Builders of turning cells need a six-axis robot arm, with its stand and gripper, that loads ring blanks into a lathe and takes the finished rings out. The lathe's spindle stands still while its door is open, so each entry must swap a finished ring for a blank. The builders ship the same arm to many factories. Their fitters must be able to connect it at one place and put it right on site after a collision.

Chips and coolant fall on the wrist, and lines to the gripper must not snag on the door or chuck. The cell drawing fixes where the arm stands. A chip conveyor runs beneath it.

The maker builds machinery and has its own foundry and machine shop. It can cut only straight teeth on cylindrical gears, and it cannot grind tooth flanks.

| Need | Target or limit |
|---|---|
| Yearly volume | 3,000 |
| Load at the tool flange, gripper included | 20 kg |
| Load moments | 44 N m about the forearm's axis and the wrist's bend, 22 N m about the tool axis |
| Reach, base axis to wrist centre | 1,811 mm |
| Rings | bore 54 to 62 mm, up to 5 kg each |
| Turn at the base / at the tool | at least 300° / 480° |
| Speed, first three axes / last three | at least 150°/s / 300°/s |
| Repeatability | ±0.1 mm |
| Mass with stand and gripper | at most 360 kg |
| Arm's mounting face | centre 400 mm above the floor, leaning 20° forward |
| Floor kept free | up to 100 mm behind the point below that centre |
| Protection | IP54 |
| Supply, from the cell's own cabinet | 200 V three-phase, 3 kW; air at 5 bar |

---

**What full reach asks of the joints**

Reach comes from a 150 mm shoulder offset, a 790 mm lower arm, and a forearm 835 mm long set 250 mm off the elbow: 150 + 790 + √(835² + 250²) = 1,811.6 mm.

I budget 30 kg for the lower arm, 40 for the elbow, 14 for the forearm and 6 for the head. Stretched level, they load J2 with 9.81 × (30 × 0.35 + 40 × 0.91 + 14 × 1.44 + 6 × 1.70) = 760 N m. The 20 kg load adds 370 N m, so J2 must hold about 1,130 N m.

The leaning base makes gravity act about J1 too: (1,130 + 110 kg × 9.81 × 0.15 m) × sin 20° = 440 N m.

**Choices that fix the layout**

| Question | Taken | Rejected, and why |
|---|---|---|
| Wrist motors | J5 and J6 motors side by side in the forearm | Motors behind the elbow need two driven tubes, over 430 mm long, nested round the hoses, each with its own bearings. Carrying the motors forward costs J3 only 4.4 kg × 9.81 × 0.66 m = 28 N m |
| Cables at J1 | Up through a hollow reducer | An outside loop for 340° at 170 mm radius is 1 m long and lies among the chips |
| Links beyond J2 | Aluminium | Iron weighs 2.7 times as much; 1 kg at the elbow costs J2 9 N m, and it has about 30 to spare |
| Stand | Column leaning 45° | An upright column puts its foot in the conveyor |
| Hand | Two grippers back to back | One gripper needs two entries for each ring |

**Torque, axis by axis**

Stall torque times ratio, less 15% in a cycloidal stage and 35% in a hypoid stage, is the most that an axis can be rated. J1 and J6 are rated lower than the 1,030 and 48 N m that this gives.

| Axis | Needed, N m | Motor and ratio | Rated, N m |
|---|---|---|---|
| J1 | 440 | 10 N m, 35:115 spur pair and 36.75:1 | 880 |
| J2 | 1,130 | 10 N m, 137:1 | 1,160 |
| J3 | 400 | 4 N m, 133:1 | 450 |
| J4 | 44 | 1.9 N m, 24:36 spur pair and 44:1 | 80 |
| J5 | 44 + 22 | the same | 80 |
| J6 | 22 | 1.9 N m, 26:34 and 30:1 | 42 |

J5 also carries J6's torque, because the J6 pinion pushes against the forearm. The J1 to J3 reducers are rated 980, 1,225 and 500 N m and contain their main bearings. Crossed roller bearings carry J4 (90 × 130), J5 and J6 (both 70 × 86).

Fifteen M12 screws hold the lower arm on J2. At 55 kN each and a friction of 0.1 they grip 0.1 × 55 kN × (12 × 68 + 3 × 44 mm) = 5,200 N m, against a peak of 2,200.

**A wrist with a hole through it**

Air hoses and switch leads run inside the forearm, cross a short gap behind the head, and leave through the flange. From the elbow to the flange, no bore is under 50 mm. Two hypoid ring gears lie round the J5 axis. One turns the head. The other turns a cross shaft, and a mitre pair takes its motion to the hollow flange. Hypoid and mitre sets are bought as lapped pairs, and ground shims set each mesh.

The hoses limit J5 to ±140° and J6 to ±270°.

**When the arm overruns**

J1 to J3 each have a buffered steel pin, met 1 to 2° past the range. With its yield taken as 355 MPa, the 30 mm shank bends at 30³/6 × 355 MPa = 1.6 kN m, or 39 kN at 41 mm from the socket on J2 and J3. That is meant to protect the castings. In the aluminium arm the pin's root is 44 × 62 mm, so the socket's mouth sees 39,000/(44 × 62) × (1 + 6 × 72/62) = 114 MPa. As it bends, S355 can harden to 630 MPa; the mouth then sees 202 MPa, and sand-cast A356-T6 yields at about 165. The sockets must be made deeper or sleeved in steel. No screw crosses the bend, so a fitter can draw the bent pin and put in a new one. J4 to J6 have no hard stops, only the controller's limits.

**Materials and processes at 3,000 a year**

| Pieces | Material | Process and what it asks |
|---|---|---|
| Base; turret | cast iron; ductile iron | sand-cast, 3 mm of stock on milled faces |
| Lower arm, elbow housing, wrist housing | A356 | sand-cast round cores, 1.5° draft |
| Forearm, its cover, wrist head | A356 | gravity die-cast |
| Spindle, hub, shaft, flange, cable tube | 42CrMo4 | turned from tempered stock; journals ground |
| J1 pinion, wrist spur gears | 16MnCr5 | hobbed, case-hardened, ground in the bore only |
| Guards and brackets | DC01 | laser-cut and bent; the repeated tie bracket is stamped |
| Motor plates, wrist cover, gripper plate | 6061-T6 | milled from flat bar |
| Gaskets | NBR, foam | cut on steel-rule dies |
| Stand | S235, top plate S355 | welded; top ground flat afterwards |

Motors with brakes and encoders, reducers, bearings, seals, valves and gripper bodies are bought.

**Cables that twist**

One connector on the base carries power, brakes and signals, and an air inlet sits beside it on the same plate, so there is one place to connect. All 40 power contacts are in use. The harness twists 170° over 390 mm at J1, or 436° a metre, in signal cable rated 470; the power cores pass as loose wires. At J4 it twists 200° over 540 mm, or 370° a metre, in cable rated 375. A wall parts the sealed motor bay from the open hose way.

**Building and servicing**

Assembly runs upward from the stand: base, J1 reducer, turret, J2 reducer, lower arm, elbow, forearm. Head and wrist housing are built and shimmed on the bench, then bolted on as a unit. The plate with the J5 and J6 motors goes on the forearm before them, bedded in sealant. The harness follows, then covers, grease and oil, and the gripper last. The J1 to J4 motors come off from outside; the J5 and J6 motors come out on their plate once the wrist is off. The brakes sit in the motors and the base leans, so with any of the J1 to J4 motors removed the arm can fall or swing and crush a fitter. A prop stands badly over a chip conveyor, so each of these four joints must get a bolt-on lock before release.

**Check against the brief**

| Target | Verdict |
|---|---|
| 3,000 a year | Not shown: processes chosen for it; not costed, and shop hours still to be added up |
| 20 kg | Met statically on J1 and J3 to J6, by the mass budget. To be tested on J2: it has only 30 N m in hand, and the valves and harness are not in the budget. The valves take about 14 N m; the harness must be weighed, and the elbow lightened if it takes the rest |
| 44 and 22 N m | Met: 80, 80 and 42 rated |
| Reach 1,811 mm | Met |
| Rings | Bores met: the jaws span 52 to 64. A 900 N grip at 0.15 friction holds 135 N, against 49 N of weight; to be tested in fast moves |
| Turn 300° / 480° | Met: 340° / 540° |
| Speed | Met by ratio and motor speed for each axis alone: 175°/s or more, and 360°/s or more. To be tested with the arm stretched and loaded: at 150°/s J2 then takes 1,130 × 2.6/0.85 = 3.5 kW from a 2.5 kW motor, and J3 1.2 kW from a 1 kW motor. Their root-mean-square torque over a work cycle must be worked out. Met when J5 and J6 add up: with a 24:36 pair the J6 motor would allow 560°/s for both, so J5 at 300 would leave J6 260. Its own 26:34 pair allows 560 × 1.5/1.31 = 640°/s for both, which leaves J6 340 |
| ±0.1 mm | Missed at the jaws with J6's mitre mesh as drawn; to be tested once that is closed |
| 360 kg | Met: arm 250 + stand 66 + gripper and valves 5.5 = 321.5 kg |
| Mounting face | Met: centre 400 mm up, leaning 20° |
| Free floor | Met: the foot plate starts 127 mm behind |
| IP54 | To be tested, with the sealant under the wrist motor plate |
| Lines clear of door and chuck | To be tested: they lie open for about 150 mm behind the head, and again beside the gripper's stem |
| Repair on site | Missed for the J1 to J4 motors: none of them may come off on site until its joint has a lock. To be tested, both for a bent stop pin, once the J2 and J3 sockets are deeper or sleeved, and for blows to the wrist or gripper |
| 200 V, 3 kW; air | Voltage and air met. Power to be tested over a work cycle: J2 at its rated torque and full speed alone delivers 3.5 kW for a moment, above the supply. The builders must say whether they allow that; if not, the amplifier needs an energy store |

The model still lacks the bolt-on locks for J1 to J4. To be worked out are the angles at which each can be fitted after a collision, its seats and threads on both links, and its strength: at full reach and load the four must hold at least 440, 1,130, 400 and 44 N m.

Weak spots:

- **J1 play.** The unground spur pair has 0.16 mm of play. At full reach that is 0.16/86/36.75 × 2,043 = 0.10 mm at the gripper. Approaching from one side hides it.
- **J6 play.** The mitre pair comes after the reduction, so its play reaches the tool undivided. As drawn, that is 0.16/40 × 99 = 0.40 mm at the jaw tips, where ±0.1 mm allows 0.20. Shims must more than halve it.
- **Twist.** The J4 cables run 1% under their rating. The tool lines can see J4 and J6 together, 470° in 915 mm, or 514° a metre; their hoses and leads must be bought with a rating above that. Both need a life test.
- **Stop pins.** I estimate 1,230 J in the moving arm, which would bend a pin about 44°. This needs a crash test.

design.py (build123d, millimetres) builds the pieces and their assembly, and ends with product, the parts list, where each made piece names the folder of its shop programs. Its other words: bodies: what moves as one, the first standing still; joins: how the copies of a body hold; joints: a tree, each at 0 in the pose drawn; stops: copies that meet at the end of a range; couples: gears, screws, belts and cables; order: each copy with the way it comes from, and how far; show: about six seconds of the product at work; stands: false if it is held, hung or bolted down; mounted: what a wall, door or bench holds; yearly: how many are made in a year; spec: the ratings, loads, sizes and flows of such a product; drives: what moves each axis; tools: tool points with their payload; harnesses: wires and cables with their ends, holds and runs, cut to length; tolerances: datums, sizes and fits that matter, by piece. Part 1 of 5:

FILE: design.py
"""Six-axis hollow-wrist robot, 20 kg payload and 1811 mm reach, on a slanted pedestal, with a double gripper for a lathe."""
import functools
import itertools
import math
from collections import namedtuple

from build123d import *


X, Y, Z = Vector(1, 0, 0), Vector(0, 1, 0), Vector(0, 0, 1)

# Machined features. "at" lies on the finished floor, "way" points out of the metal, "height" is what is cleared above the floor.
Facing = namedtuple("Facing", "name at way size height")
Pocket = namedtuple("Pocket", "name at way size height corner", defaults=[10])
Seat = namedtuple("Seat", "name at way d height cored fit sealed", defaults=[0, False, False])  # sealed: an O-ring slides into it
Spigot = namedtuple("Spigot", "name at way d height width")  # a ring of this width is cleared round it
# Holes start at their points; kind is drill, tap or ream; spot is a spot face (diameter, height), sink a countersink's diameter.
DRILL_POINT, JIG_POINT = 140, 118  # the angles of a carbide drill and of a twist drill
Holes = namedtuple("Holes", "name points way d depth kind spot sink point", defaults=["drill", None, 0, DRILL_POINT])
# A turned piece: (diameter, length) steps from z = 0 upward, outside and inside; root is the radius at the foot of its first shoulder.
Turned = namedtuple("Turned", "outside inside chamfer root", defaults=[(), 0.5, 0])
# Sheet metal: a panel carries flanges; a flange starts at a point of its panel's edge and heads away from it.
Panel = namedtuple("Panel", "corners holes flanges windows", defaults=[(), (), ()])
Flange = namedtuple("Flange", "at heading width angle panel")
Sheet = namedtuple("Sheet", "thickness radius panel")
Gear = namedtuple("Gear", "module teeth width blank key key_play", defaults=[0])
Motor = namedtuple("Motor", "side flange length brake cap pilot pitch_circle screw shaft reach key end_screw socket")
Bearing = namedtuple("Bearing", "bore outside width")
Taper = namedtuple("Taper", "bore outside width cup cone")
Diamond = namedtuple("Diamond", "d shank head land fit")  # a locating pin that bears on two lands; its shank is over size by fit, its head under

FINE = {14: 1.5, 15: 1, 25: 1.5, 36: 1.5}
PITCH = {3: 0.5, 4: 0.7, 5: 0.8, 6: 1, 8: 1.25, 10: 1.5, 12: 1.75, 16: 2, **FINE}
CLEAR = {3: 3.4, 4: 4.5, 5: 5.5, 6: 6.6, 8: 9, 10: 11, 12: 13, 16: 18}
CAP_HEAD = {3: (5.5, 2.5), 4: (7, 3), 5: (8.5, 4), 6: (10, 5), 8: (13, 6), 10: (16, 8), 12: (18, 10), 16: (24, 14)}  # ISO 4762: head, key
STOCK, SPOT_STOCK, GRINDING_STOCK = 3, 2, 0.4  # on cast faces that are milled, on the spot faces of seals, and on plate that is ground
DRAFT = math.tan(math.radians(1.5))
SHUT_OFF = math.tan(math.radians(5))  # the lean of faces on which the halves of a die meet
PILOT_PLAY, BEARING_PRESS = 0.04, 0.02
CORD, GLAND_DEPTH, GLAND_WIDTH = 2, 1.5, 2.8  # O-rings are squeezed a quarter
LEAD_IN, O_RING_LEAD_IN = (0.5, 0.5), (1.5 * math.tan(math.radians(30)), 1.5)  # width and depth of a seat's chamfer
EDGE_BREAK = 0.4  # on cut edges that a hand meets
GASKET, GASKET_SEATED = 2, 1.55  # sheet at its thinnest is still squeezed a ninth
# Gears, clamp rings and the retainer are screwed down flat, metal on metal. Each output bearing has three ground shims: the one under its outer ring
# sets the mesh; the one over that ring, and the one between inner ring and gear, are then chosen 0.02 thicker than their gaps, and clamp it.
SHIM = 0.5  # 0.2 to 0.8


def across(way):
    """The two directions in a face that looks along way."""
    return (Y, Z) if abs(way.X) > 0.5 else (X, Z) if abs(way.Y) > 0.5 else (X, Y)


def circle_of(centre, way, d, angles):
    u, v = across(way)
    return [Vector(centre) + (u * math.cos(math.radians(a)) + v * math.sin(math.radians(a))) * d / 2 for a in angles]


def spaced(count, first=0):
    return [first + 360 * k / count for k in range(count)]


def shifted(points, by):
    return [Vector(p) + by for p in points]


def box_corners(u0, u1, v0, v1, r=0):
    return [(u0, v0, r), (u1, v0, r), (u1, v1, r), (u0, v1, r)]


def mirrored(half, axis=0):
    """An outline from its half, mirrored in u (axis 0) or in v (axis 1)."""
    return half + [((-u, v, r), (u, -v, r))[axis] for u, v, r in half[::-1] if (u, v)[axis]]


def gland(name, face, way, bore, depth=GLAND_DEPTH, width=GLAND_WIDTH):
    """The recess for an O-ring round the mouth of a bore."""
    return Seat(f"{name} O-ring recess", Vector(face) - way * depth, way, bore + 2 * width, depth, bore)


def zero_marks(way, *points):
    """With an axis at zero, pins set in the marks on its two links stand in line."""
    return Holes("zero marks", [Vector(p) for p in points], way, 3, 4, point=JIG_POINT)


def band(u0, u1, v0, v1):
    """A gasket 4 wide round this window."""
    return Sheet(GASKET, 0, Panel(box_corners(u0 - 4, u1 + 4, v0 - 4, v1 + 4, 22), windows=[box_corners(u0, u1, v0, v1, 18)]))


def gasket_recess(gasket, way, level):
    """The plate bears metal on metal beside it."""
    (u0, v0, _), _, (u1, v1, _), _ = gasket.panel.corners
    u, v = across(way)
    return Pocket("gasket recess", (u * (u0 + u1) + v * (v0 + v1)) / 2 + way * (level - GASKET_SEATED), way, (u1 - u0 + 1, v1 - v0 + 1), GASKET_SEATED)


def tie_tongue(half, tie):
    """A flange with a waist for a cable tie, so far from its root."""
    right = [(half, 0, 0), (half, tie - 6, 1), (half - 3, tie - 6, 1), (half - 3, tie + 6, 1), (half, tie + 6, 1), (half, tie + 12, 2)]
    return [(-half, 0, 0), *mirrored(right)[:-1]]


def octagon(flats, r=0, centre=(0, 0)):
    return [(p.X, p.Y, r) for p in circle_of(centre, Z, flats / math.cos(math.pi / 8), spaced(8, 22.5))]


# ---------------------------------------------------------------- axes
FOOT_HEIGHT, TILT = 400, 20
SHOULDER_X, SHOULDER_Z = 150, 525
ARM_LENGTH, ELBOW_OFFSET, FOREARM_LENGTH, FLANGE_X = 790, 250, 835, 100
POSE = {"J1": 99, "J2": 8, "J3": -33, "J4": -12, "J5": -46, "J6": 12}
TRAVEL = {"J1": (-170, 170), "J2": (-100, 160), "J3": (-80, 190), "J4": (-200, 200), "J5": (-140, 140), "J6": (-270, 270)}

# Each link has x forward, y to the left and z up when all axes stand at zero; the base has its connectors toward +y.
FLOOR = Location()
BASE = Pos(0, 0, FOOT_HEIGHT) * Rot(TILT, 0, 0)
TURRET = BASE * Rot(0, 0, POSE["J1"] - 90)
ARM = TURRET * Pos(SHOULDER_X, 0, SHOULDER_Z) * Rot(0, POSE["J2"], 0)
ELBOW = ARM * Pos(0, 0, ARM_LENGTH) * Rot(0, -POSE["J3"], 0)
FOREARM = ELBOW * Pos(0, 0, ELBOW_OFFSET) * Rot(POSE["J4"], 0, 0)
HEAD = FOREARM * Pos(FOREARM_LENGTH, 0, 0) * Rot(0, -POSE["J5"], 0)
TOOL = HEAD * Rot(POSE["J6"], 0, 0)

# ---------------------------------------------------------------- motors, gears, bearings
LARGE_MOTOR = Motor(130, 14, 178, 46, 36, 110, 145, 8, 24, 55, (8, 3), 8, 30)
ELBOW_MOTOR = LARGE_MOTOR._replace(length=102, brake=34)
WRIST_MOTOR = Motor(60, 8, 140, 30, 20, 50, 70, 4, 11, 27, (4, 1.5), 5, 19)
J1_RATIO, J2_RATIO, J3_RATIO, J4_RATIO, J5_RATIO, J6_RATIO = 36.75, 137, 133, 44, 44, 30
CENTRE_GEAR = Gear(1.5, 115, 14, Turned([(175.5, 14), (87, 4)], [(80, 18)]), (8, 1.5), 0.1)
CENTRE_GEAR_PRESS = 0.04  # H6/r6 holds 170 N m without backlash, against a peak of 48; the key, free in its way, backs it
J1_PINION = Gear(1.5, 35, 16, Turned([(55.5, 16), (40, 44)], [(24, 60)]), LARGE_MOTOR.key)
MOTOR_GEAR = Gear(1, 24, 14, Turned([(26, 14)], [(WRIST_MOTOR.shaft, 14)], 0.3), WRIST_MOTOR.key)
PINION_GEAR = Gear(1, 36, 14, Turned([(38, 14)], [(WRIST_MOTOR.shaft, 14)], 0.3), WRIST_MOTOR.key)
# The J6 motor must also keep up with J5, so it has a faster pair on the same centres
J6_MOTOR_GEAR = MOTOR_GEAR._replace(teeth=26, blank=Turned([(28, 14)], [(WRIST_MOTOR.shaft, 14)], 0.3))
J6_PINION_GEAR = PINION_GEAR._replace(teeth=34, blank=Turned([(36, 14)], [(WRIST_MOTOR.shaft, 14)], 0.3))
END_PLATE = Turned([(30, 6)], [(10, 6)])  # clamps a gear on its shaft
END_PLATE_CUTS = [Holes("countersink", [Z * 6], Z, 10, 6, sink=17.92)]
BACKLASH, KEY_ROOM = 0.08, 0.3  # each gear of a pair is cut thin by BACKLASH
MITRE_MODULE, MITRE_TEETH, MITRE_WIDTH = 2, 40, 7.5
J1_CENTRES = CENTRE_GEAR.module * (CENTRE_GEAR.teeth + J1_PINION.teeth) / 2
WRIST_CENTRES = MOTOR_GEAR.module * (MOTOR_GEAR.teeth + PINION_GEAR.teeth) / 2
CENTRE_BEARING = Bearing(80, 100, 10)  # 6816
PINION_BEARING, SHAFT_BEARING = Taper(15, 35, 11.75, 10, 11), Taper(25, 47, 15, 11.5, 15)  # 30202, 32005
J4_BEARING, WRIST_BEARING = Bearing(90, 130, 16), Bearing(70, 86, 8)  # crossed rollers
J1_SEAL, J4_SEAL, LID_SEAL, WRIST_SEAL = Bearing(65, 85, 10), Bearing(100, 120, 12), Bearing(60, 75, 8), Bearing(75, 90, 8)  # DIN 3760
BEVEL_SEAL, PINION_SEAL = Bearing(55, 63, 5), Bearing(20, 26, 4)
# Along each hypoid pinion, from the face that carries its motor plate. Its taper bearings stand back to back: a locknut on the pinion
# preloads the cones, and the cup nut clamps the cups and their spacer on the shim that sets the mesh
GEAR_AT, GEAR_ROOM, CUP_BACKS, MOTOR_PLATE = 2, 18, (35, 64), 12
CONE_BACKS = (CUP_BACKS[0] - PINION_BEARING.width, CUP_BACKS[1] + PINION_BEARING.width)
PINION_FLOOR = CUP_BACKS[1] + PINION_BEARING.cup + SHIM
# At J5 and J6 a lip seal on the collar parts the oil bath from the spur pair and both bearings, which run in a grease fill of their own
PINION_SEAL_AT = 77
PINION_COLLAR, PINION_HEAD, TEETH_AT, PINION_TIPS = PINION_SEAL.bore, 16, 90, {"J4": 118, "J5": 110, "J6": 110}  # the head is drawn at its pitch diameter
LOCKNUT = Bearing(15, 25, 5)  # KM2, DIN 981
CUP_THREAD = 36
CUP_NUT = Turned([(CUP_THREAD, 7)], [(26, 4.5), (31.4, 2.5)], 0.3)
CUP_NUT_CUTS = [Pocket("wrench slots", (0, 0, 2), -Z, (CUP_THREAD + 10, 6.5), 2, 3)]
CUP_SPACER = Turned([(PINION_BEARING.outside - 0.1, CUP_BACKS[1] - CUP_BACKS[0])], [(26, CUP_BACKS[1] - CUP_BACKS[0])], 0.3)
MOTOR_SEAT = 3 + GLAND_DEPTH  # an O-ring lies under the motor's pilot
SIGHT_GLASS, CABLE_GLAND = 14, 25  # their threads

# ---------------------------------------------------------------- hard stops
# J1 to J3 each carry a buffered pin that strikes 1 to 2 degrees past either end of the range. The buffer takes a slow overrun.
# At full speed the soft shank bends under about 40 kN, taking up the arm's 1230 J. No screw passes the bend, so a bent pin still comes out.
STOP_D, STOP_ROOT, STOP_BOSS = 30, 44, 84
J1_STOP_LENGTH, J1_SOCKET, STOP_GROOVE_AT, STOP_GROOVE = 95, 40, 8, (26, 9)  # a set screw in the groove keeps the J1 pin in the turret
ARM_STOP_LENGTH, ARM_SOCKET, STOP_CORE = 120, 62, STOP_ROOT - 2 * STOCK
J1_STOP_PIN = Turned([(STOP_D - PILOT_PLAY, STOP_GROOVE_AT), STOP_GROOVE, (STOP_D - PILOT_PLAY, J1_STOP_LENGTH - STOP_GROOVE_AT - STOP_GROOVE[1])], chamfer=1)
ARM_STOP_PIN = Turned([(STOP_ROOT - PILOT_PLAY, ARM_SOCKET), (STOP_D, ARM_STOP_LENGTH - ARM_SOCKET)], chamfer=1, root=4)
ARM_STOP_CUTS = [Holes("end thread", [Vector(0, 0, 0)], -Z, 8, 17, "tap")]
J1_BUFFER, ARM_BUFFER = Bearing(STOP_D - 0.5, 35, 50), Bearing(STOP_D - 0.5, 44, 34)


def stop_socket(mouth, way, d=STOP_ROOT, depth=ARM_SOCKET):
    return Seat("stop socket", mouth - way * depth, way, d, depth, 0, True)


# ---------------------------------------------------------------- pedestal
PLATE = 20
TOP_PLATE = PLATE - GRINDING_STOCK  # ground flat after welding
PEDESTAL_TOP = box_corners(-184, 184, -173, 196, 4)
COLUMN, COLUMN_WALL, COLUMN_LEAN, COLUMN_Y = 180, 8, 45, -40
COLUMN_HEAD = (BASE * Pos(0, COLUMN_Y, -TOP_PLATE)).position
COLUMN_LENGTH = (COLUMN_HEAD.Z - PLATE) / math.cos(math.radians(COLUMN_LEAN))
COLUMN_FOOT_Y = COLUMN_HEAD.Y + COLUMN_LENGTH * math.sin(math.radians(COLUMN_LEAN))
PEDESTAL_FOOT = Sheet(PLATE, 0, Panel(box_corners(-170, 170, -190, 210, 12),
    [(u, v, 22) for u in (-135, 135) for v in (-155, 10, 175)]))  # M20 anchors
PEDESTAL_FOOT_CUTS = [Holes("anchor hole", [Vector(u, v, PLATE)], Z, d, PLATE, sink=d + 2 * EDGE_BREAK) for u, v, d in PEDESTAL_FOOT.panel.holes]

# ---------------------------------------------------------------- base and J1
FOOT, FOOT_PITCH, FOOT_THICK = 343, 300, 20
BASE_TOP, BASE_ROOF, BASE_WALL, BASE_RADII, BASE_BACK = 243, 202, 16, (171, 143), 163
J1_CARRIER, J1_CARRIER_Z = 190, (238, 312)
J1_CASE, J1_PILOT, TURRET_Z = 244, 206, 300
STOP_BLOCK_Z, STOP_TOOTH, STOP_BLOCK_THICK = (202, 238, 262), 20, 25  # foot, shoulder and tip
J1_STOP = circle_of(Z * TURRET_Z, Z, 2 * 178, [-7])[0]  # the tooth of the base's block stands opposite
STOP_BLOCK = [(u - J1_STOP.Y * (abs(u) < STOP_TOOTH), v, r) for u, v, r in mirrored(
    [(62, STOP_BLOCK_Z[0], 4), (62, STOP_BLOCK_Z[1], 4), (STOP_TOOTH / 2, STOP_BLOCK_Z[1], 6), (STOP_TOOTH / 2, STOP_BLOCK_Z[2], 3)])]
BLOCK_SCREWS, BLOCK_DOWELS = ([Vector(side * u, BASE_BACK, 219) for side in (1, -1)] for u in (22, 48))
STOP_BLOCK_CUTS = [Holes("screw holes", BLOCK_SCREWS, -Y, CLEAR[12], STOP_BLOCK_THICK), Holes("dowel holes", BLOCK_DOWELS, -Y, 12, STOP_BLOCK_THICK, "ream")]
J1_MARK = 147
BASE_EARTH = Vector(-30, 104, 176)
FOOT_DOWELS, FOOT_WASHER = [Vector(FOOT_PITCH / 2, -118, 0) * side for side in (1, -1)], 4
CABLE_TUBE, COLLAR_RECESS = Turned([(70.08, 34), (77.5, 4), (J1_SEAL.bore, 138)], [(59, 176)], 1), 4.2
FOOT_RELIEF, FOOT_RELIEF_DEPTH = 150, 1.5  # the foot stands on its corners, and the gaps between them drain the base
# New grease enters the turret, passes down through the reducer and its carrier into a ring groove, and leaves by a plug in the base's side
GREASE_CIRCLE, GREASE_WAY, BASE_OUTLET, TAPER_PLUG = 168, 8, Vector(148, 0, 218), 14
FOOT_SCREWS = [Vector(u, v, 0) * FOOT_PITCH / 2 + Z * (FOOT_THICK - 1) for u in (-1, 1) for v in (-1, 1)]
J1_CARRIER_SCREWS = circle_of((0, 0, J1_CARRIER_Z[0]), Z, 140, spaced(9, 10))
PANEL_Z, PANEL_THICK, PANEL_OPENING = 120, 4, box_corners(-96, 96, -60, 60, 16)
PANEL_HOLES = [*((u, v) for u in (-108, -36, 36, 108) for v in (-73, 73)), (-108, 0), (108, 0)]
GASKET_STOP = Bearing(6.4, 11, 1.6)  # a washer in the gasket at each screw limits its squeeze to a fifth
PANEL_SCREWS = [Vector(u, BASE_BACK, PANEL_Z + v) for u, v in PANEL_HOLES]
SOCKET_AT, BATTERY_AT, AIR_AT, EARTH_AT, CELL_EARTH_AT = (0, -31), (-54, 29), (45, 38), (82, 38), (86, -48)
SOCKET_HOLES = [(SOCKET_AT[0] + u, SOCKET_AT[1] + v) for u in (-65, 65) for v in (-16, 16)]  # size 24 B bulkhead housing
BATTERY_HOLES = [(BATTERY_AT[0] + u, BATTERY_AT[1]) for u in (-37, 37)]
BATTERY_WELL, BATTERY_DEPTH = box_corners(-30.5, 30.5, -28.5, 28.5, 8), 52
RELIEF_HOLES, RELIEF_TIE = [(-7, 2), (7, 2)], 66
CONNECTOR_PLATE = Sheet(PANEL_THICK, 0, Panel(
    box_corners(-116, 116, -81, 81, 8),
    [*((*p, CLEAR[6]) for p in PANEL_HOLES), (*AIR_AT, 14.5)],
    windows=[box_corners(-56, 56, SOCKET_AT[1] - 18, SOCKET_AT[1] + 18, 2), [(u + BATTERY_AT[0], v + BATTERY_AT[1], r) for u, v, r in BATTERY_WELL]]))
CONNECTOR_GASKET = Sheet(GASKET, 0, Panel(CONNECTOR_PLATE.panel.corners, [(*p, GASKET_STOP.outside) for p in PANEL_HOLES],
    windows=[PANEL_OPENING]))
CONNECTOR_PLATE_CUTS = [Holes("threads", [Vector(*p, PANEL_THICK) for p in (*SOCKET_HOLES, *BATTERY_HOLES, *RELIEF_HOLES, EARTH_AT)], Z, 4, PANEL_THICK, "tap"),
                        Holes("thread for the cell's earth wire", [Vector(*CELL_EARTH_AT, PANEL_THICK)], Z, 6, PANEL_THICK, "tap")]
TIE_REACH = 33  # from a tie bracket's screw to its bend
TIE_BRACKET = Sheet(2, 2, Panel([(-8, -9, 3), (8, -9, 3), (8, TIE_REACH, 0), (-8, TIE_REACH, 0)], [(0, 0, CLEAR[6])], [Flange((0, TIE_REACH), 90, 16, 90, Panel(
    tie_tongue(8, 26), [(0, 12, 6)]))]))
STRAIN_RELIEF = Sheet(2, 2, Panel([(-20, -9, 3), (20, -9, 3), (20, 6, 0), (-20, 6, 0)], [(u, -v, CLEAR[4]) for u, v in RELIEF_HOLES],
    [Flange((0, 6), 90, 40, 90, Panel(
    mirrored([(20, 0, 0), (20, 24, 4), (10, RELIEF_TIE - 10, 1), (7, RELIEF_TIE - 10, 1), (7, RELIEF_TIE + 2, 1), (10, RELIEF_TIE + 2, 1),
        (10, RELIEF_TIE + 7, 2)])))]))
BASE_CUTS = [
    Facing("foot", (0, 0, 0), -Z, (FOOT + 6, FOOT + 6), STOCK),
    Pocket("front relief", (0, 15 - FOOT / 2, FOOT_RELIEF_DEPTH), -Z, (FOOT_RELIEF, 62), FOOT_RELIEF_DEPTH),
    *(Pocket("side relief", (side * (FOOT / 2 - 15), 0, FOOT_RELIEF_DEPTH), -Z, (62, FOOT_RELIEF), FOOT_RELIEF_DEPTH) for side in (1, -1)),
    Holes("foot holes", [Vector(p.X, p.Y, 0) for p in FOOT_SCREWS], -Z, CLEAR[16], FOOT_THICK),
    Holes("foot dowel holes", FOOT_DOWELS, -Z, 12, 12, "ream"),
    Facing("top", (0, 10, BASE_TOP), Z, (300, 320), STOCK),
    Seat("carrier seat", (0, 0, J1_CARRIER_Z[0]), Z, J1_CARRIER, BASE_TOP - J1_CARRIER_Z[0], 20, True, True),
    Seat("tube collar recess", (0, 0, J1_CARRIER_Z[0] - COLLAR_RECESS), Z, 78, COLLAR_RECESS, 20),
    Seat("tube seat", (0, 0, BASE_ROOF - 1), Z, 70, J1_CARRIER_Z[0] + 1 - COLLAR_RECESS - BASE_ROOF, 20, True),
    Spigot("grease groove", (0, 0, J1_CARRIER_Z[0] - 4), Z, GREASE_CIRCLE - GREASE_WAY, 4, GREASE_WAY),
    Holes("grease outlet thread", [BASE_OUTLET], X, TAPER_PLUG, 14, "tap"),
    Holes("grease outlet way", [BASE_OUTLET], X, GREASE_WAY, 69, point=JIG_POINT),
    Holes("way down from the groove", [Vector(GREASE_CIRCLE / 2, 0, J1_CARRIER_Z[0] - 4)], Z, GREASE_WAY - 1, 15, point=JIG_POINT),
    Holes("carrier threads", J1_CARRIER_SCREWS, Z, 12, 21, "tap"),
    zero_marks(Z, (0, J1_MARK, BASE_TOP)),
    Holes("foot screw seats", FOOT_SCREWS, Z, CLEAR[16], 0, spot=(32, 6)),
    Facing("connector face", (0, BASE_BACK, PANEL_Z + 21), Y, (270, 210), STOCK),
    Holes("connector plate threads", PANEL_SCREWS, Y, 6, 10, "tap"),
    Holes("stop block threads", BLOCK_SCREWS, Y, 12, 21, "tap"),
    Holes("stop block dowel holes", BLOCK_DOWELS, Y, 12, 26, "ream"),
    Holes("earth thread", [BASE_EARTH], Y, 4, 8, "tap"),
]

# ---------------------------------------------------------------- turret and J2
TURRET_RADIUS, DECK_Z, BOSS_Z, BOSS_X, J1_PAD_Z = 140, 346, 390, -82, 392
SHOULDER_RADIUS, SHOULDER_FACE, J2_PAD_Y = 110, -85, 4
CENTRE_GEAR_Z, GEAR_CASE_Z, J1_SEAL_Z = 324, 342, 354
J2_FLANGE, J2_PILOT, J2_CARRIER = 210, 176, 160
J2_CASE_Y, J2_CARRIER_Y = (-59, -100, -135), (-62, -148)
J1_MOTOR_AT = circle_of((0, 0, J1_PAD_Z), Z, 2 * J1_CENTRES, [J1_MOTOR_ANGLE := 81])[0]
J2_MOTOR_AT = Vector(SHOULDER_X, J2_PAD_Y, SHOULDER_Z)
SUNK_SCREWS = circle_of((0, 0, DECK_Z - 4), Z, 226, [127, 147, 168, 190, 212, 254, 278, 288])
LEDGE_SCREWS = circle_of((0, 0, DECK_Z + 1), Z, 226, [24, 34])
TURRET_SCREWS = SUNK_SCREWS + LEDGE_SCREWS
J1_MOTOR_SCREWS = circle_of(J1_MOTOR_AT, Z, LARGE_MOTOR.pitch_circle, spaced(4, 45))
J2_MOTOR_SCREWS = circle_of(J2_MOTOR_AT, Y, LARGE_MOTOR.pitch_circle, spaced(4, 45))
J2_CASE_SCREWS = circle_of((SHOULDER_X, SHOULDER_FACE, SHOULDER_Z), Y, 193, spaced(16))
EYE_BOLTS = [Vector(-134, 34, DECK_Z - 2), Vector(SHOULDER_X + 20, -55, SHOULDER_Z + SHOULDER_RADIUS + 4)]
GUARD_SCREWS = [Vector(BOSS_X, v, 377) for v in (-24, 22)]
TRUNK_RADIUS, TRUNK_REACH, TRUNK_TIE, TIE_ANGLE = 12, 55, 64, 140  # the harness is tied on the J1 axis, high under the guard
TURRET_TIE = circle_of(Z * BOSS_Z, Z, 2 * TRUNK_REACH, [TIE_ANGLE])[0]
J1_FEED_TIE, J2_FEED_TIE = Vector(-49, 134, 374), Vector(84, 38, 378)
J1_STOP_SCREW = Vector(206, J1_STOP.Y, TURRET_Z + J1_SOCKET - STOP_GROOVE_AT - STOP_GROOVE[1] / 2)
TURRET_BORE, CAP_THICK = 76, 10
EXIT_SCREWS = [Vector(-62, v, BOSS_Z) for v in (-8, 10)]
J2_INLET, J1_OUTLET, _ = TURRET_PLUGS = [Vector(26, -78, 484), Vector(58, -144, 320), Vector(-6, -144, 320)]
J1_INLET, J2_CROSS_WAY = Vector(J1_MOTOR_AT.X, 178, 326), Vector(10, -55, J2_INLET.Z)
TURRET_EARTH = Vector(-70, 40, BOSS_Z)
TURRET_CUTS = [
    Facing("reducer face", (26, 18, TURRET_Z), -Z, (372, 340), STOCK + 4),
    Seat("case seat", (0, 0, TURRET_Z + 9), -Z, J1_PILOT, 9, 180, True, True),
    Seat("gear room", (0, 0, GEAR_CASE_Z), -Z, 192, 33, 70),
    Seat("centre bearing seat", (0, 0, GEAR_CASE_Z + CENTRE_BEARING.width + 0.5), -Z, CENTRE_BEARING.outside, CENTRE_BEARING.width + 0.5, 70, True),
    Seat("bearing relief", (0, 0, J1_SEAL_Z), -Z, 94, 1.5, 70),
    Seat("seal seat", (0, 0, J1_SEAL_Z + J1_SEAL.width), -Z, J1_SEAL.outside, J1_SEAL.width, 70, True),
    Holes("case screw holes", [Vector(p.X, p.Y, TURRET_Z) for p in TURRET_SCREWS], -Z, CLEAR[10], DECK_Z + 1 - TURRET_Z),
    stop_socket(J1_STOP, -Z, STOP_D, J1_SOCKET),
    zero_marks(-Z, (-J1_MARK, 0, 305)),
    Facing("shoulder face", (SHOULDER_X - 2, SHOULDER_FACE, SHOULDER_Z), -Y, (232, 236), STOCK),
    Seat("J2 case seat", (SHOULDER_X, J2_CASE_Y[0] + 1, SHOULDER_Z), -Y, J2_PILOT, 27, 160, True, True),
    Holes("J2 case threads", J2_CASE_SCREWS, -Y, 8, 18, "tap"),
    Holes("plug threads", TURRET_PLUGS, -Y, 8, 12, "tap", (18, 5)),
    Holes("J1 outlet way", [J1_OUTLET], -Y, 6, 72),
    Holes("J2 inlet way", [J2_INLET], -Y, 5, 24, point=JIG_POINT),
    Pocket("J2 motor face", J2_MOTOR_AT, Y, (150, 150), STOCK + 1),
    Seat("J2 motor seat", J2_MOTOR_AT - Y * 8, Y, LARGE_MOTOR.pilot, 8, 100, True, True),
    Holes("J2 motor threads", J2_MOTOR_SCREWS, Y, 8, 18, "tap"),
    Holes("J1 inlet thread", [J1_INLET], Y, 8, 12, "tap", (18, 5)),
    Holes("J1 inlet way", [J1_INLET], Y, 6, 38),
    Pocket("J1 motor face", J1_MOTOR_AT + Y * 8, Z, (160, 152), STOCK + 5),
    Seat("J1 motor seat", J1_MOTOR_AT - Z * 8, Z, LARGE_MOTOR.pilot, 8, 90, True, True),
    Pocket("boss top", (-44, 14, BOSS_Z), Z, (100, 76), STOCK + 6),
    Pocket("exit bracket face", (-69, -34, BOSS_Z), Z, (50, 56), STOCK),
    Holes("case screw counterbores", SUNK_SCREWS, Z, CLEAR[10], 0, spot=(18, 16)),
    Holes("J1 motor threads", J1_MOTOR_SCREWS, Z, 8, 18, "tap"),
    Holes("bracket threads", [TURRET_TIE, *EXIT_SCREWS], Z, 6, 12, "tap"),
    Holes("earth thread", [TURRET_EARTH], Z, 4, 8, "tap"),
    Holes("eye bolt threads", EYE_BOLTS, Z, 10, 17, "tap", (26, 8)),
    Holes("equipment threads", [Vector(-136, v, DECK_Z - 1) for v in (0, -42)], Z, 6, 12, "tap", (10, 4)),
    Pocket("front screw ledge", (J2_FEED_TIE.X, 58, LEDGE_SCREWS[0].Z + 38), X, (60, 76), 50),
    Holes("J2 feed bracket thread", [J2_FEED_TIE], X, 6, 12, "tap"),
    Holes("stop screw thread", [J1_STOP_SCREW], X, 8, 15, "tap"),
    zero_marks(X, (SHOULDER_X + SHOULDER_RADIUS, -74, SHOULDER_Z)),
    Pocket("guard face", (BOSS_X, 0, 384), -X, (120, 44), 6, 8),
    Holes("guard threads", GUARD_SCREWS, -X, 6, 12, "tap"),
    Pocket("J1 feed bracket face", J1_FEED_TIE + Z * 9, -X, (24, 44), 5, 8),
    Holes("J1 feed bracket thread", [J1_FEED_TIE], -X, 6, 11, "tap"),
    Holes("J2 cross way", [J2_CROSS_WAY], -X, 5, 67),
    Holes("thread of the J2 cross way", [J2_CROSS_WAY], -X, 6, 8, "tap"),
]
GUARD_TOP, GUARD_LEAN, GUARD_SLOPE = 550, 12, 76
GUARD_X = BOSS_X + 2 + GUARD_SLOPE * math.sin(math.radians(GUARD_LEAN))  # where the top ends
GUARD_KNEE = GUARD_TOP - 4 - GUARD_SLOPE * math.cos(math.radians(GUARD_LEAN))
CABLE_GUARD = Sheet(2, 2, Panel([(0, -34, 0), (3, -34, 0), (3, -40, 0), (94, -40, 0), (94, 40, 4), (0, 40, 0)], flanges=[
    Flange((0, 3), 180, 74, GUARD_LEAN - 90, Panel([(-37, 0, 0), (37, 0, 0), (37, GUARD_SLOPE, 0), (-44, GUARD_SLOPE, 0), (-44, 3, 1), (-37, 3, 0)], flanges=[
        Flange((-3.5, GUARD_SLOPE), 90, 81, -GUARD_LEAN, Panel(
            [(-40.5, 0, 0), (40.5, 0, 0), (40.5, 106, 5), (-40.5, 106, 5)], [(p.Y + 0.5, GUARD_KNEE - p.Z, 7) for p in GUARD_SCREWS]))])),
    Flange((48.5, -40), 270, 91, -90, Panel([(-45.5, 0, 0), (45.5, 0, 0), (45.5, 3, 0), (51, 3, 1), (65, 70, 2), (8, 70, 3), (8, 112, 4), (-32, 112, 4),
        (-45.5, 70, 4)]))]))
GUARD_FLAP = Sheet(GASKET, 0, Panel([(-80, 398, 1), (-75, 398, 1), (-68, 460, 14), (-36, 460, 14), (-29, 398, 1), (-22, 398, 1), (-22, 436, 0), (-8, 436, 2),
    (-8, 492, 2), (-76, 492, 2), (-80, 472, 2)]))  # a rubber curtain round the cables, in the guard's window
TRUNK_BEND = TRUNK_REACH - TRUNK_RADIUS - 6
TRUNK_BRACKET = Sheet(3, 3, Panel([(-9, -9, 8), (9, -9, 8), (9, TRUNK_BEND, 0), (-9, TRUNK_BEND, 0)], [(0, 0, CLEAR[6])],
    [Flange((0, TRUNK_BEND), 90, 18, 90, Panel(tie_tongue(9, TRUNK_TIE - 6)))]))


def slit_ring(bore, outside):
    r, big = bore / 2, outside / 2
    return mirrored([(-big, big, big - 0.6), (big, big, big - 0.6), (big, 0.4, 0), (r, 0.4, 0), (r, r, r - 0.6), (-r, r, r - 0.6)], 1)


# A slit foam ring closes the turret's bore round the harness, over the cable tube's mouth; pressed in, its slit shuts
TUBE_CAP = Sheet(CAP_THICK, 0, Panel(slit_ring(2 * TRUNK_RADIUS, TURRET_BORE + 4)))
EXIT_TIES = (36, 58)
EXIT_BRACKET = Sheet(2, 2, Panel([(-16, -20, 4), (16, -20, 4), (16, 52, 0), (-16, 52, 0)], [(0, -p.Y, CLEAR[6]) for p in EXIT_SCREWS],
    [Flange((0, 52), 90, 32, -28, Panel(
    [(-16, 0, 0), (16, 0, 0), (16, 10, 0), (26, 18, 3), (26, 68, 5), (-26, 68, 5), (-26, 18, 3), (-16, 10, 0)],
        [(u, v, 6) for u in (-16, 16) for v in EXIT_TIES]))]))

# ---------------------------------------------------------------- lower arm
ARM_INNER, ARM_PARTING, ARM_OUTER, HUB_FLOOR, TOP_FLOOR, CHANNEL_FLOOR = -100, -145, -236, -168, -184, -218
HUB_RADIUS, TOP_RADIUS, ARM_WALL = 114, 76, 12
TOP_INNER = -101
# z, half width, inner face, start of the bevel, half width of the outer face, outer face
ARM_ROWS = [(8, 111, -104, -160, 86, -204), (95, 94, -106, -176, 66, -238), (205, 72, -135, -222, 60, -238),
            (640, 69, -135, -222, 58, -238), (715, 71, -110, -182, 54, -234), (792, 74, -106, -168, 58, -190)]
HUB_CLUSTERS = spaced(3, 30)
HUB_SCREWS = [*circle_of((0, HUB_FLOOR, 0), Y, 136, [c + a for c in HUB_CLUSTERS for a in (-27, -9, 9, 27)]),
    *circle_of((0, HUB_FLOOR, 0), Y, 88, HUB_CLUSTERS)]
# At 55 kN a screw, the washers press the casting with 260 MPa, and friction holds 5200 N m; the dowel clocks the arm and backs it
HUB_WASHER, HUB_DOWEL = Bearing(13, 21, 2.5), Vector(0, J2_CARRIER_Y[1], 66)
HUB_DIAMOND = Diamond(12, 14, 14, 2.5, 0.025)  # the carrier centres the arm, so the dowel is relieved toward the axis
HUB_PLUGS = [Vector(0, HUB_FLOOR - 6, 0), *circle_of((0, HUB_FLOOR - 6, 0), Y, 130, [210, 330])]
TOP_PLUGS = [Vector(0, TOP_FLOOR + 1, ARM_LENGTH + v) for v in (0, 28)]
J3_FLANGE, J3_PILOT, J3_CARRIER, ELBOW_FACE = 152, 124, 108, -80
J3_CASE_Y, J3_CARRIER_Y = (-63, -92, -128), (-66, -140)
J3_CARRIER_SCREWS = circle_of((0, J3_CARRIER_Y[1], ARM_LENGTH), Y, 80, spaced(9, 30))
ARM_EARTH = Vector(0, CHANNEL_FLOOR - 2, 350)
ARM_COVER_SCREWS = [Vector(u, ARM_OUTER, v) for u in (-43, 43) for v in (210, 590)]
CORE_HOLES, CORE_HOLE = (274, 427, 580), 44
FIXTURE_HOLES = [Vector(0, CHANNEL_FLOOR, z) for z in CORE_HOLES]  # hold the arm for machining, and then drain it
ARM_TIES = (128, 154, 258, 554, 660, 686)
J2_STOP = circle_of((0, -112, 0), Y, 2 * 195, [95])[0]
J3_STOP = circle_of((0, -147, ARM_LENGTH), Y, 2 * 112, [255])[0]
J2_STOP_SCREW, J3_STOP_SCREW = Vector(J2_STOP.X, CHANNEL_FLOOR + 9, J2_STOP.Z), Vector(J3_STOP.X, CHANNEL_FLOOR + 1, J3_STOP.Z)  # under the cover
ARM_CUTS = [
    Facing("shoulder hub face", (0, ARM_INNER, 0), Y, (240, 240), STOCK),
    Facing("elbow hub face", (0, TOP_INNER, ARM_LENGTH), Y, (160, 160), STOCK),
    Seat("room for the J2 case screws", (0, -111, 0), Y, J2_FLANGE + 4, 11, 170),
    Seat("room for the J2 case", (0, -140, 0), Y, J2_PILOT + 6, 29, 150),
    Seat("J2 carrier seat", (0, J2_CARRIER_Y[1], 0), Y, J2_CARRIER, 8, 0, True),
    Seat("room for the J3 case", (0, -132, ARM_LENGTH), Y, J3_PILOT + 4, 31, 95),
    Seat("J3 carrier seat", (0, J3_CARRIER_Y[1], ARM_LENGTH), Y, J3_CARRIER, 8, 0, True, True),
    Seat("stop face", J2_STOP, Y, STOP_BOSS + 6, STOCK),
    stop_socket(J2_STOP, Y),
    Seat("room for the J3 buffer", J3_STOP, Y, 50, 37),
    stop_socket(J3_STOP, Y),
    Holes("hub dowel hole", [HUB_DOWEL], Y, 12, 14, "ream"),
    Holes("J3 carrier threads", J3_CARRIER_SCREWS, Y, 10, 24, "tap"),
    Facing("cover face", (0, ARM_OUTER, 385), -Y, (136, 620), STOCK),
    Pocket("gate", (0, ARM_PARTING + 20, -HUB_RADIUS - 9), -Y, (70, 24), 36),
    Holes("hub screw holes", HUB_SCREWS, -Y, CLEAR[12], 21, spot=(HUB_WASHER.outside + 1, 8)),
    Holes("J2 stop screw hole", [J2_STOP_SCREW], -Y, CLEAR[8], 35, spot=(15, 14)),
    Holes("J3 stop screw hole", [J3_STOP_SCREW], -Y, CLEAR[8], 8, spot=(15, 20)),
    Holes("shoulder grease ports", HUB_PLUGS, -Y, 8, 26, "tap", (16, 4)),
    Holes("elbow grease ports", TOP_PLUGS, -Y, 8, 14, "tap", (16, 4)),
    Holes("elbow grease ways", TOP_PLUGS, -Y, 5, 44),
    Holes("cover threads", ARM_COVER_SCREWS, -Y, 8, 18, "tap"),
    Holes("fixture holes", FIXTURE_HOLES, -Y, CLEAR[6], ARM_WALL),
    Holes("earth thread", [ARM_EARTH], -Y, 4, 7, "tap", (20, 3)),
    zero_marks(X, (HUB_RADIUS, -118, 0)),
    zero_marks(-X, (-TOP_RADIUS, -110, ARM_LENGTH)),
]
HAT_ANGLE, HAT_HEIGHT, HAT_TOP, HAT_Z, HAT_LENGTH = 80, 26, 22, 406, 468
HAT_WALL = (HAT_HEIGHT - 6 * (1 - math.cos(math.radians(HAT_ANGLE)))) / math.sin(math.radians(HAT_ANGLE))
HAT_FOOT = HAT_TOP + 6 * math.sin(math.radians(HAT_ANGLE)) + HAT_WALL * math.cos(math.radians(HAT_ANGLE))
ARM_COVER_EDGE = [(34, 95, 5), (34, 158, 4), (20, 167, 1), (20, 172, 0), (HAT_TOP, 172, 0), (HAT_TOP, 640, 0), (20, 640, 0), (20, 645, 1), (34, 654, 4),
    (34, 710, 5)]
ARM_COVER = Sheet(2, 2, Panel(
    ARM_COVER_EDGE + [(-u, v, r) for u, v, r in ARM_COVER_EDGE[::-1]],
    [*((u, v, 5) for u in (-14, 14) for v in ARM_TIES), *((u, v, 3) for u in (-27, -19, 19, 27) for v in (105, 701))],
    [Flange((side * HAT_TOP, HAT_Z), 90 - 90 * side, HAT_LENGTH, -HAT_ANGLE, Panel(box_corners(-HAT_LENGTH / 2, HAT_LENGTH / 2, 0, HAT_WALL), flanges=[
        Flange((0, HAT_WALL), 90, HAT_LENGTH, HAT_ANGLE, Panel(
            [(-HAT_LENGTH / 2, 0, 0), (HAT_LENGTH / 2, 0, 0), (HAT_LENGTH / 2, 22, 5), (-HAT_LENGTH / 2, 22, 5)],
            [(side * (HAT_Z - v), 43 - HAT_FOOT, d) for v, d in ((210, 9), (590, 9), (232, 7), (568, 7))]))])) for side in (1, -1)]))

# ---------------------------------------------------------------- elbow housing and J4
J3_MOTOR_AT, ROOF_Z = Vector(0, -25, 0), 118
GEARBOX_FLATS, GEARBOX_X, NECK_Z, NECK_FRONT = 196, (106, 256), 98, 232
J4_BEARING_X, J4_LID_X, J4_LID_D, J4_LID_CIRCLE, J4_ROOM = 222, 173, 182, 174, 160
J4_PINION_AT = Vector(193, -42, NECK_Z)
J4_MOTOR_AT = J4_PINION_AT + Y * WRIST_CENTRES - Z * MOTOR_PLATE
J3_MOTOR_SCREWS = circle_of(J3_MOTOR_AT, Y, ELBOW_MOTOR.pitch_circle, spaced(4, 45))
J3_CASE_SCREWS = circle_of((0, ELBOW_FACE, 0), Y, 138, spaced(16))
J4_CLAMP_X = J4_BEARING_X - SHIM
J4_CLAMP_SCREWS = circle_of((J4_CLAMP_X, 0, ELBOW_OFFSET), X, 143, spaced(8))
J4_LID_SCREWS = circle_of((J4_LID_X, 0, ELBOW_OFFSET), X, J4_LID_CIRCLE, spaced(6, 30))
J4_FILL, J4_DRAIN = Vector(196, 0, ELBOW_OFFSET + GEARBOX_FLATS / 2 - 1), Vector(NECK_FRONT, J4_MOTOR_AT.Y, NECK_Z + 9)
J4_GLASS = Vector(190, GEARBOX_FLATS / 2 - SPOT_STOCK, ELBOW_OFFSET - 16)
BACK_SCREWS = circle_of((GEARBOX_X[0], 0, ELBOW_OFFSET), X, 192, spaced(8, 22.5))
GUIDE_SCREWS = circle_of((GEARBOX_X[0], 0, ELBOW_OFFSET), X, 88, spaced(4, 45))
J4_PLATE_SCREWS = [Vector(u, v, NECK_Z) for u in (164, 222) for v in (-65, 50)]
J4_MOTOR_SCREWS = circle_of(J4_MOTOR_AT, Z, WRIST_MOTOR.pitch_circle, spaced(4, 45))
J4_DOWELS = [Vector(162, -52, NECK_Z), Vector(J4_PINION_AT.X, 52, NECK_Z)]
SHORT_DIAMOND = Diamond(5, 8, 8, 1, 0.016)  # the second dowel of the J4 motor plate and of each gripper
J4_GASKET = band(J4_PINION_AT.X - 20, J4_PINION_AT.X + 20, J4_PINION_AT.Y - 20, J4_MOTOR_AT.Y + 16)
J4_PLATE_Y = (-76, 72)
J4_PLATE = box_corners(156, 230, *J4_PLATE_Y, 6)
J4_COVER_SCREWS = [[Vector(u, v, NECK_Z - MOTOR_PLATE / 2) for u in (176, 210)] for v in J4_PLATE_Y]
VALVE_BRACKET_SCREWS = [Vector(u, ELBOW_FACE, 101) for u in (-34, 38)]
VALVE_SCREWS = [Vector(u, v, ROOF_Z) for u in (-8, 44) for v in (-24, 46)]
FRONT_TIE, NECK_TIE = Vector(NECK_FRONT, 44, 124), Vector(134, -12, NECK_Z)
ELBOW_EARTH = Vector(149, -20, NECK_Z)


def pinion_cuts(pinion, motor, way, sealed=False):
    """Rooms for a spur pair, and the bearing bore of its hypoid pinion."""
    mouth, (passage, relief) = pinion - way * GEAR_ROOM, (22, PINION_SEAL_AT) if sealed else (24, PINION_FLOOR + 12)
    seal_seat = Seat("pinion seal seat", pinion - way * (relief + PINION_SEAL.width), way, PINION_SEAL.outside, PINION_SEAL.width, passage, True)
    return [Seat("motor gear room", motor - way * (MOTOR_PLATE + GEAR_ROOM), way, 30, GEAR_ROOM),
            Seat("room for the motor gear's screw", motor - way * (MOTOR_PLATE + GEAR_ROOM + 4), way, 18, 4),
            Seat("pinion gear room", mouth, way, 40, GEAR_ROOM),
            Holes("pinion passage", [mouth], way, passage, 86),
            Seat("cage relief", pinion - way * relief, way, 31, relief - GEAR_ROOM, passage),
            Seat("pinion bearing bore", pinion - way * PINION_FLOOR, way, PINION_BEARING.outside, PINION_FLOOR - GEAR_ROOM, 31, True),
            *([seal_seat] if sealed else []),
            Holes("cup nut thread", [mouth], way, CUP_THREAD, 6.5, "tap")]

ELBOW_CUTS = [
    Seat("reducer face", Y * ELBOW_FACE, -Y, 160, STOCK, 60),
    Pocket("valve bracket face", (1, ELBOW_FACE, 102), -Y, (114, 40), STOCK),
    Seat("J3 case seat", (0, J3_CASE_Y[0] + 1, 0), -Y, J3_PILOT, 18, 60, True, True),
    Holes("J3 case threads", J3_CASE_SCREWS, -Y, 6, 15, "tap"),
    Holes("valve bracket threads", VALVE_BRACKET_SCREWS, -Y, 8, 15, "tap"),
    Holes("equipment threads", [Vector(144, ELBOW_FACE - 3, v) for v in (143, 167)], -Y, 6, 10, "tap", (10, 3)),
    Pocket("J3 motor face", J3_MOTOR_AT, Y, (140, 140), STOCK + 1),
    Seat("J3 motor seat", J3_MOTOR_AT - Y * 38, Y, ELBOW_MOTOR.pilot, 38, 100, True, True),
    Holes("J3 motor threads", J3_MOTOR_SCREWS, Y, 8, 18, "tap"),
    Holes("sight glass thread", [J4_GLASS], Y, SIGHT_GLASS, 24, "tap", (22, 3)),
    Facing("front face", (GEARBOX_X[1], 0, ELBOW_OFFSET), X, (170, 170), STOCK),
    Seat("bearing shoulder", (J4_BEARING_X + J4_BEARING.width - 1, 0, ELBOW_OFFSET), X, 116, 19, 66),
    Seat("J4 seal seat", (GEARBOX_X[1] - J4_SEAL.width, 0, ELBOW_OFFSET), X, J4_SEAL.outside, J4_SEAL.width, 116, True),
    Pocket("tie bracket pad", FRONT_TIE - Z * 12, X, (26, 54), 6, 6),
    Holes("front bracket thread", [FRONT_TIE], X, 6, 12, "tap"),
    Holes("oil drain", [J4_DRAIN], X, 8, 22, "tap", (16, 5)),
    Pocket("back face", (GEARBOX_X[0], 0, ELBOW_OFFSET), -X, (212, 208), STOCK + 3),
    Seat("lid seat", (J4_LID_X, 0, ELBOW_OFFSET), -X, J4_LID_D, J4_LID_X - GEARBOX_X[0], 150),
    Seat("ring gear room", (J4_CLAMP_X, 0, ELBOW_OFFSET), -X, J4_ROOM, J4_CLAMP_X - J4_LID_X, 105),
    gland("lid", (J4_LID_X, 0, ELBOW_OFFSET), -X, J4_ROOM),
    Seat("J4 bearing seat", (J4_BEARING_X + J4_BEARING.width + SHIM, 0, ELBOW_OFFSET), -X, J4_BEARING.outside, J4_BEARING.width + 2 * SHIM, 105, True),
    Holes("clamp ring threads", J4_CLAMP_SCREWS, -X, 5, 11, "tap"),
    Holes("lid threads", J4_LID_SCREWS, -X, 4, 10, "tap"),
    Holes("back plate threads", BACK_SCREWS, -X, 4, 10, "tap"),
    zero_marks(-X, (-78.5, -54, 0)),
    Pocket("motor plate face", (199, 0, NECK_Z), -Z, (94, 180), STOCK + 3),
    Pocket("bracket face", (145, 24, NECK_Z), -Z, (44, 104), STOCK + 3),
    *pinion_cuts(J4_PINION_AT, J4_MOTOR_AT, -Z),
    Holes("motor plate and bracket threads", [*J4_PLATE_SCREWS, NECK_TIE], -Z, 6, 15, "tap"),
    Holes("dowel holes", J4_DOWELS, -Z, 5, 9, "ream"),
    Holes("earth thread", [ELBOW_EARTH], -Z, 4, 8, "tap"),
    zero_marks(-Z, (250, 0, ELBOW_OFFSET - 79)),
    Pocket("roof", (3, -5, ROOF_Z), Z, (134, 180), STOCK + 3),
    Holes("valve threads", VALVE_SCREWS, Z, 5, 10, "tap"),
    Holes("oil inlet", [J4_FILL], Z, 8, 18, "tap", (16, 4)),
]
J4_PLATE_CUTS = [
    Seat("motor seat", J4_MOTOR_AT + Z * MOTOR_SEAT, -Z, WRIST_MOTOR.pilot, MOTOR_SEAT, 0, True),
    Seat("motor gear passage", J4_MOTOR_AT + Z * (MOTOR_PLATE + 0.5), -Z, 28, MOTOR_PLATE + 0.5 - MOTOR_SEAT),
    Holes("motor threads", J4_MOTOR_SCREWS, -Z, 4, 6, "tap"),
    Holes("dowel holes", shifted(J4_DOWELS, -Z * MOTOR_PLATE), -Z, 5, MOTOR_PLATE, "ream"),
    Holes("screw holes", shifted(J4_PLATE_SCREWS, -Z * MOTOR_PLATE), -Z, CLEAR[6], MOTOR_PLATE),
    gasket_recess(J4_GASKET, Z, NECK_Z),
    Seat("room for the pinion's screw", J4_PINION_AT - Z * 5, Z, 20, 5),
    Holes("right cover threads", J4_COVER_SCREWS[0], -Y, 5, 9, "tap"),
    Holes("left cover threads", J4_COVER_SCREWS[1], Y, 5, 9, "tap"),
]
J4_COVER_WIDTH, J4_COVER_SIDE, J4_COVER_WINDOW = J4_PLATE_Y[1] - J4_PLATE_Y[0] - 4, 173, 61
J4_COVER_TOP, WING_MIDDLE, WING_HALF = NECK_Z - 0.5, (J4_COVER_SIDE + J4_COVER_WINDOW) / 2, (J4_COVER_SIDE - J4_COVER_WINDOW) / 2
J3_BRANCH_TIE = Vector(130, J4_PLATE_Y[1], 15)
J4_COVER = Sheet(2, 2, Panel(
    [(0, 0, 0), (0, -J4_COVER_SIDE, 0), (3, -J4_COVER_SIDE, 0), (3, -J4_COVER_SIDE - 3, 0), (J4_COVER_WIDTH - 3, -J4_COVER_SIDE - 3, 0),
     (J4_COVER_WIDTH - 3, -J4_COVER_SIDE, 0), (J4_COVER_WIDTH, -J4_COVER_SIDE, 0), (J4_COVER_WIDTH, -J4_COVER_WINDOW, 0), (92, -J4_COVER_WINDOW, 6), (92, 0, 3)],
    flanges=[
        Flange((0, -J4_COVER_SIDE / 2), 180, J4_COVER_SIDE, -90, Panel(mirrored([(J4_COVER_SIDE / 2, 0, 0), (J4_COVER_SIDE / 2, 76, 4)]),
            [(J4_COVER_SIDE / 2 - J4_COVER_TOP + p.Z, NECK_FRONT - 2 - p.X, CLEAR[5]) for p in J4_COVER_SCREWS[0]])),
        Flange((J4_COVER_WIDTH, -WING_MIDDLE), 0, 2 * WING_HALF, -90, Panel(
            [(WING_HALF, 0, 0), (WING_HALF, 76, 4), (7 - WING_HALF, 124, 8), (-WING_MIDDLE, 124, 4), (-WING_MIDDLE, 3, 3), (-WING_HALF, 3, 0), (-WING_HALF, 0, 0)],
            [(J4_COVER_TOP - WING_MIDDLE - p.Z, NECK_FRONT - 2 - p.X, CLEAR[5]) for p in (*J4_COVER_SCREWS[1], J3_BRANCH_TIE - X * 8, J3_BRANCH_TIE + X * 8)])),
        Flange((J4_COVER_WIDTH / 2, -J4_COVER_SIDE - 3), 270, J4_COVER_WIDTH - 6, -90,
            Panel(mirrored([(J4_COVER_WIDTH / 2 - 3, 0, 0), (J4_COVER_WIDTH / 2 - 3, 72, 4)])))]))
HOSE_TIE = 45  # above the J4 axis
BACK_PLATE = Sheet(2, 0, Panel(octagon(GEARBOX_FLATS - 4, 14),
    [(0, 0, 66), (0, HOSE_TIE, CLEAR[6]), *((p.Y, p.Z - ELBOW_OFFSET, CLEAR[4]) for p in BACK_SCREWS + GUIDE_SCREWS)]))
GUIDE_RING = Turned([(104, 8)], [(62, 8)], 0.3)
GUIDE_RING_CUTS = [Holes("threads", circle_of((0, 0, 8), Z, 88, spaced(4, 45)), Z, 4, 8, "tap"),
    Holes("tie bracket thread", [Vector(0, HOSE_TIE, 8)], Z, 6, 8, "tap")]
GUIDE_BUSH = Turned([(63.4, 1.5), (61.8, 8.3), (76, 3)], [(52, 12.8)], 1)
GUIDE_BUSH_CUTS = [Pocket("slit", (0, 32, 13.3), -Z, (6.5, 24), 13.3, 3)]  # pinched shut, its barb passes the ring
VALVE_BRACKET = Sheet(3, 3, Panel([(-52, ELBOW_FACE + 3, 0), (54, ELBOW_FACE + 3, 0), (54, ELBOW_FACE + 8, 0), (82, ELBOW_FACE + 8, 5), (82, 76, 5),
    (60, 100, 5), (-52, 100, 5)],
                                  [(p.X, p.Y, 6) for p in VALVE_SCREWS], [
    Flange((1, ELBOW_FACE + 3), 270, 106, -90, Panel([(-53, 0, 0), (53, 0, 0), (53, 27, 6), (-53, 27, 6)],
        [(1 - p.X, ROOF_Z - 3 - p.Z, 9.5) for p in VALVE_BRACKET_SCREWS]))]))
J4_SPINDLE_X, SPINDLE_NOSE, SPINDLE_CIRCLE, PASSAGE = 212, 51, 74, 52
CLEAR_WAY = 50  # the least bore for tool lines, from the elbow to the flange
LINER_SEAT, LINER_SHANK, LINER_BARB, LINER_PLAY = 54, 12, (55, 2.5), 0.2
LINER_RECESS = [(LINER_SEAT, LINER_SHANK - LINER_PLAY), (LINER_BARB[0] + LINER_PLAY, 3), (LINER_SEAT, 1.2)]  # grooved for the barb
# The ring gear has eight screws of its own. The forearm's screws pass through notches in it and bear on the spindle; a dowel clocks the forearm
J4_RING_CIRCLE, J4_RING_ANGLES, J4_RING_WEB = 76, spaced(8, 22.5), 8
J4_SPINDLE = Turned([(LID_SEAL.bore, SPINDLE_NOSE), (J4_BEARING.bore, 26), (J4_SEAL.bore, 20), (60 - PILOT_PLAY, 4)],
    [*LINER_RECESS, (PASSAGE, SPINDLE_NOSE + 50 - sum(length for _, length in LINER_RECESS))], 1)
J4_SPINDLE_CUTS = [Holes("screw holes", circle_of((0, 0, SPINDLE_NOSE + 46 - GLAND_DEPTH), Z, SPINDLE_CIRCLE, spaced(8)), Z, CLEAR[8], 45,
    spot=(CLEAR[8] + 2 * CORD, GLAND_DEPTH)),
    Holes("dowel hole", circle_of((0, 0, SPINDLE_NOSE + 46), Z, J4_RING_CIRCLE, J4_RING_ANGLES[:1]), Z, 6, 8, "ream"),
    Holes("ring gear threads", circle_of((0, 0, SPINDLE_NOSE), Z, J4_RING_CIRCLE, J4_RING_ANGLES), -Z, 6, 12, "tap")]
J4_RING_SCREWS = circle_of(X * (J4_SPINDLE_X - J4_RING_WEB), X, J4_RING_CIRCLE, J4_RING_ANGLES)
SPINDLE_LINER = Turned([LINER_BARB, (LINER_SEAT - LINER_PLAY, LINER_SHANK), (59, 5)],
    [(CLEAR_WAY, LINER_BARB[1] + LINER_SHANK + 5)], 0.8)  # keeps the cables off the spindle's steel edge
SPINDLE_LINER_CUTS = [Pocket("slit", (0, LINER_SEAT / 2, 20), -Z, (6.5, 16), 20, 3)]  # pinched, its barb passes the spindle's mouth
SPIGOT = 3  # closes the inner side of a cover's O-ring groove
J4_LID = Turned([(J4_ROOM - 0.1, SPIGOT), (J4_LID_D - 0.6, 4), (86, 6)], [(64, SPIGOT + 2), (LID_SEAL.outside, LID_SEAL.width)])  # closes the oil bath
J4_LID_CUTS = [Holes("screw holes", circle_of((0, 0, SPIGOT), Z, J4_LID_CIRCLE, spaced(6, 30)), -Z, CLEAR[4], 4)]
J4_CLAMP = Turned([(158, 6)], [(118, 6)])
J4_CLAMP_CUTS = [Holes("screw holes", circle_of((0, 0, 6), Z, 143, spaced(8)), Z, CLEAR[5], 6, sink=11.2)]

# ---------------------------------------------------------------- forearm
FOREARM_X, SEAM_Y, CROWN_Y, BAY_FLOOR, BAY_HALF, BAY_END, TUBE_HALF = (258, 688), -103, -133, -38, 78, 613, 55
WRIST_FACE, MOUTH_X = FOREARM_X[1] + MOTOR_PLATE, 706
HOSE_WALL, RIM_Y = -30, SEAM_Y + GASKET_SEATED  # a wall parts the open hose way from the sealed motor bay
J5_PINION_Y, J6_PINION_Y, HYPOID_OFFSET, WRIST_MOTOR_Z = -102, -107, 30, 31  # each pinion passes 2 clear of the other's ring gear
WRIST_PINIONS = [Vector(WRIST_FACE, J5_PINION_Y, HYPOID_OFFSET), Vector(WRIST_FACE, J6_PINION_Y, -HYPOID_OFFSET)]
WRIST_MOTORS = [Vector(FOREARM_X[1], p.Y + math.sqrt(WRIST_CENTRES ** 2 - (WRIST_MOTOR_Z - HYPOID_OFFSET) ** 2), math.copysign(WRIST_MOTOR_Z, p.Z))
    for p in WRIST_PINIONS]
WRIST_MOTOR_SCREWS = [p for m in WRIST_MOTORS for p in circle_of(m, X, WRIST_MOTOR.pitch_circle, spaced(4, 45))]
RIM_Z = 71
WRIST_SCREWS = [Vector(FOREARM_X[1], v, side * RIM_Z) for v in (-62, -84, -106) for side in (1, -1)]
WRIST_DOWELS = [Vector(FOREARM_X[1], -73, RIM_Z), Vector(FOREARM_X[1], -95, -RIM_Z)]
WRIST_DIAMOND = SHORT_DIAMOND._replace(head=20)  # in the second hole, relieved toward the round dowel in the first
SPINDLE_SCREWS = circle_of((FOREARM_X[0], 0, 0), X, SPINDLE_CIRCLE, spaced(8))
SPINDLE_DOWEL = circle_of((FOREARM_X[0], 0, 0), X, J4_RING_CIRCLE, J4_RING_ANGLES)[0]
BAY_SCREWS = [Vector(u, SEAM_Y, side * v) for u, v in ((343, 34), (377, RIM_Z - 1), (445, RIM_Z), (513, RIM_Z), (581, RIM_Z)) for side in (1, -1)]
END_GASKET_THICK, COVER_END, COVER_WINDOW_Y = 5, BAY_END - 3, -110
BAY_COVER = [(336, -44, 30), (368, -BAY_HALF, 30), (COVER_END, -BAY_HALF, 3), (COVER_END, BAY_HALF, 3), (368, BAY_HALF, 30), (336, 44, 30)]
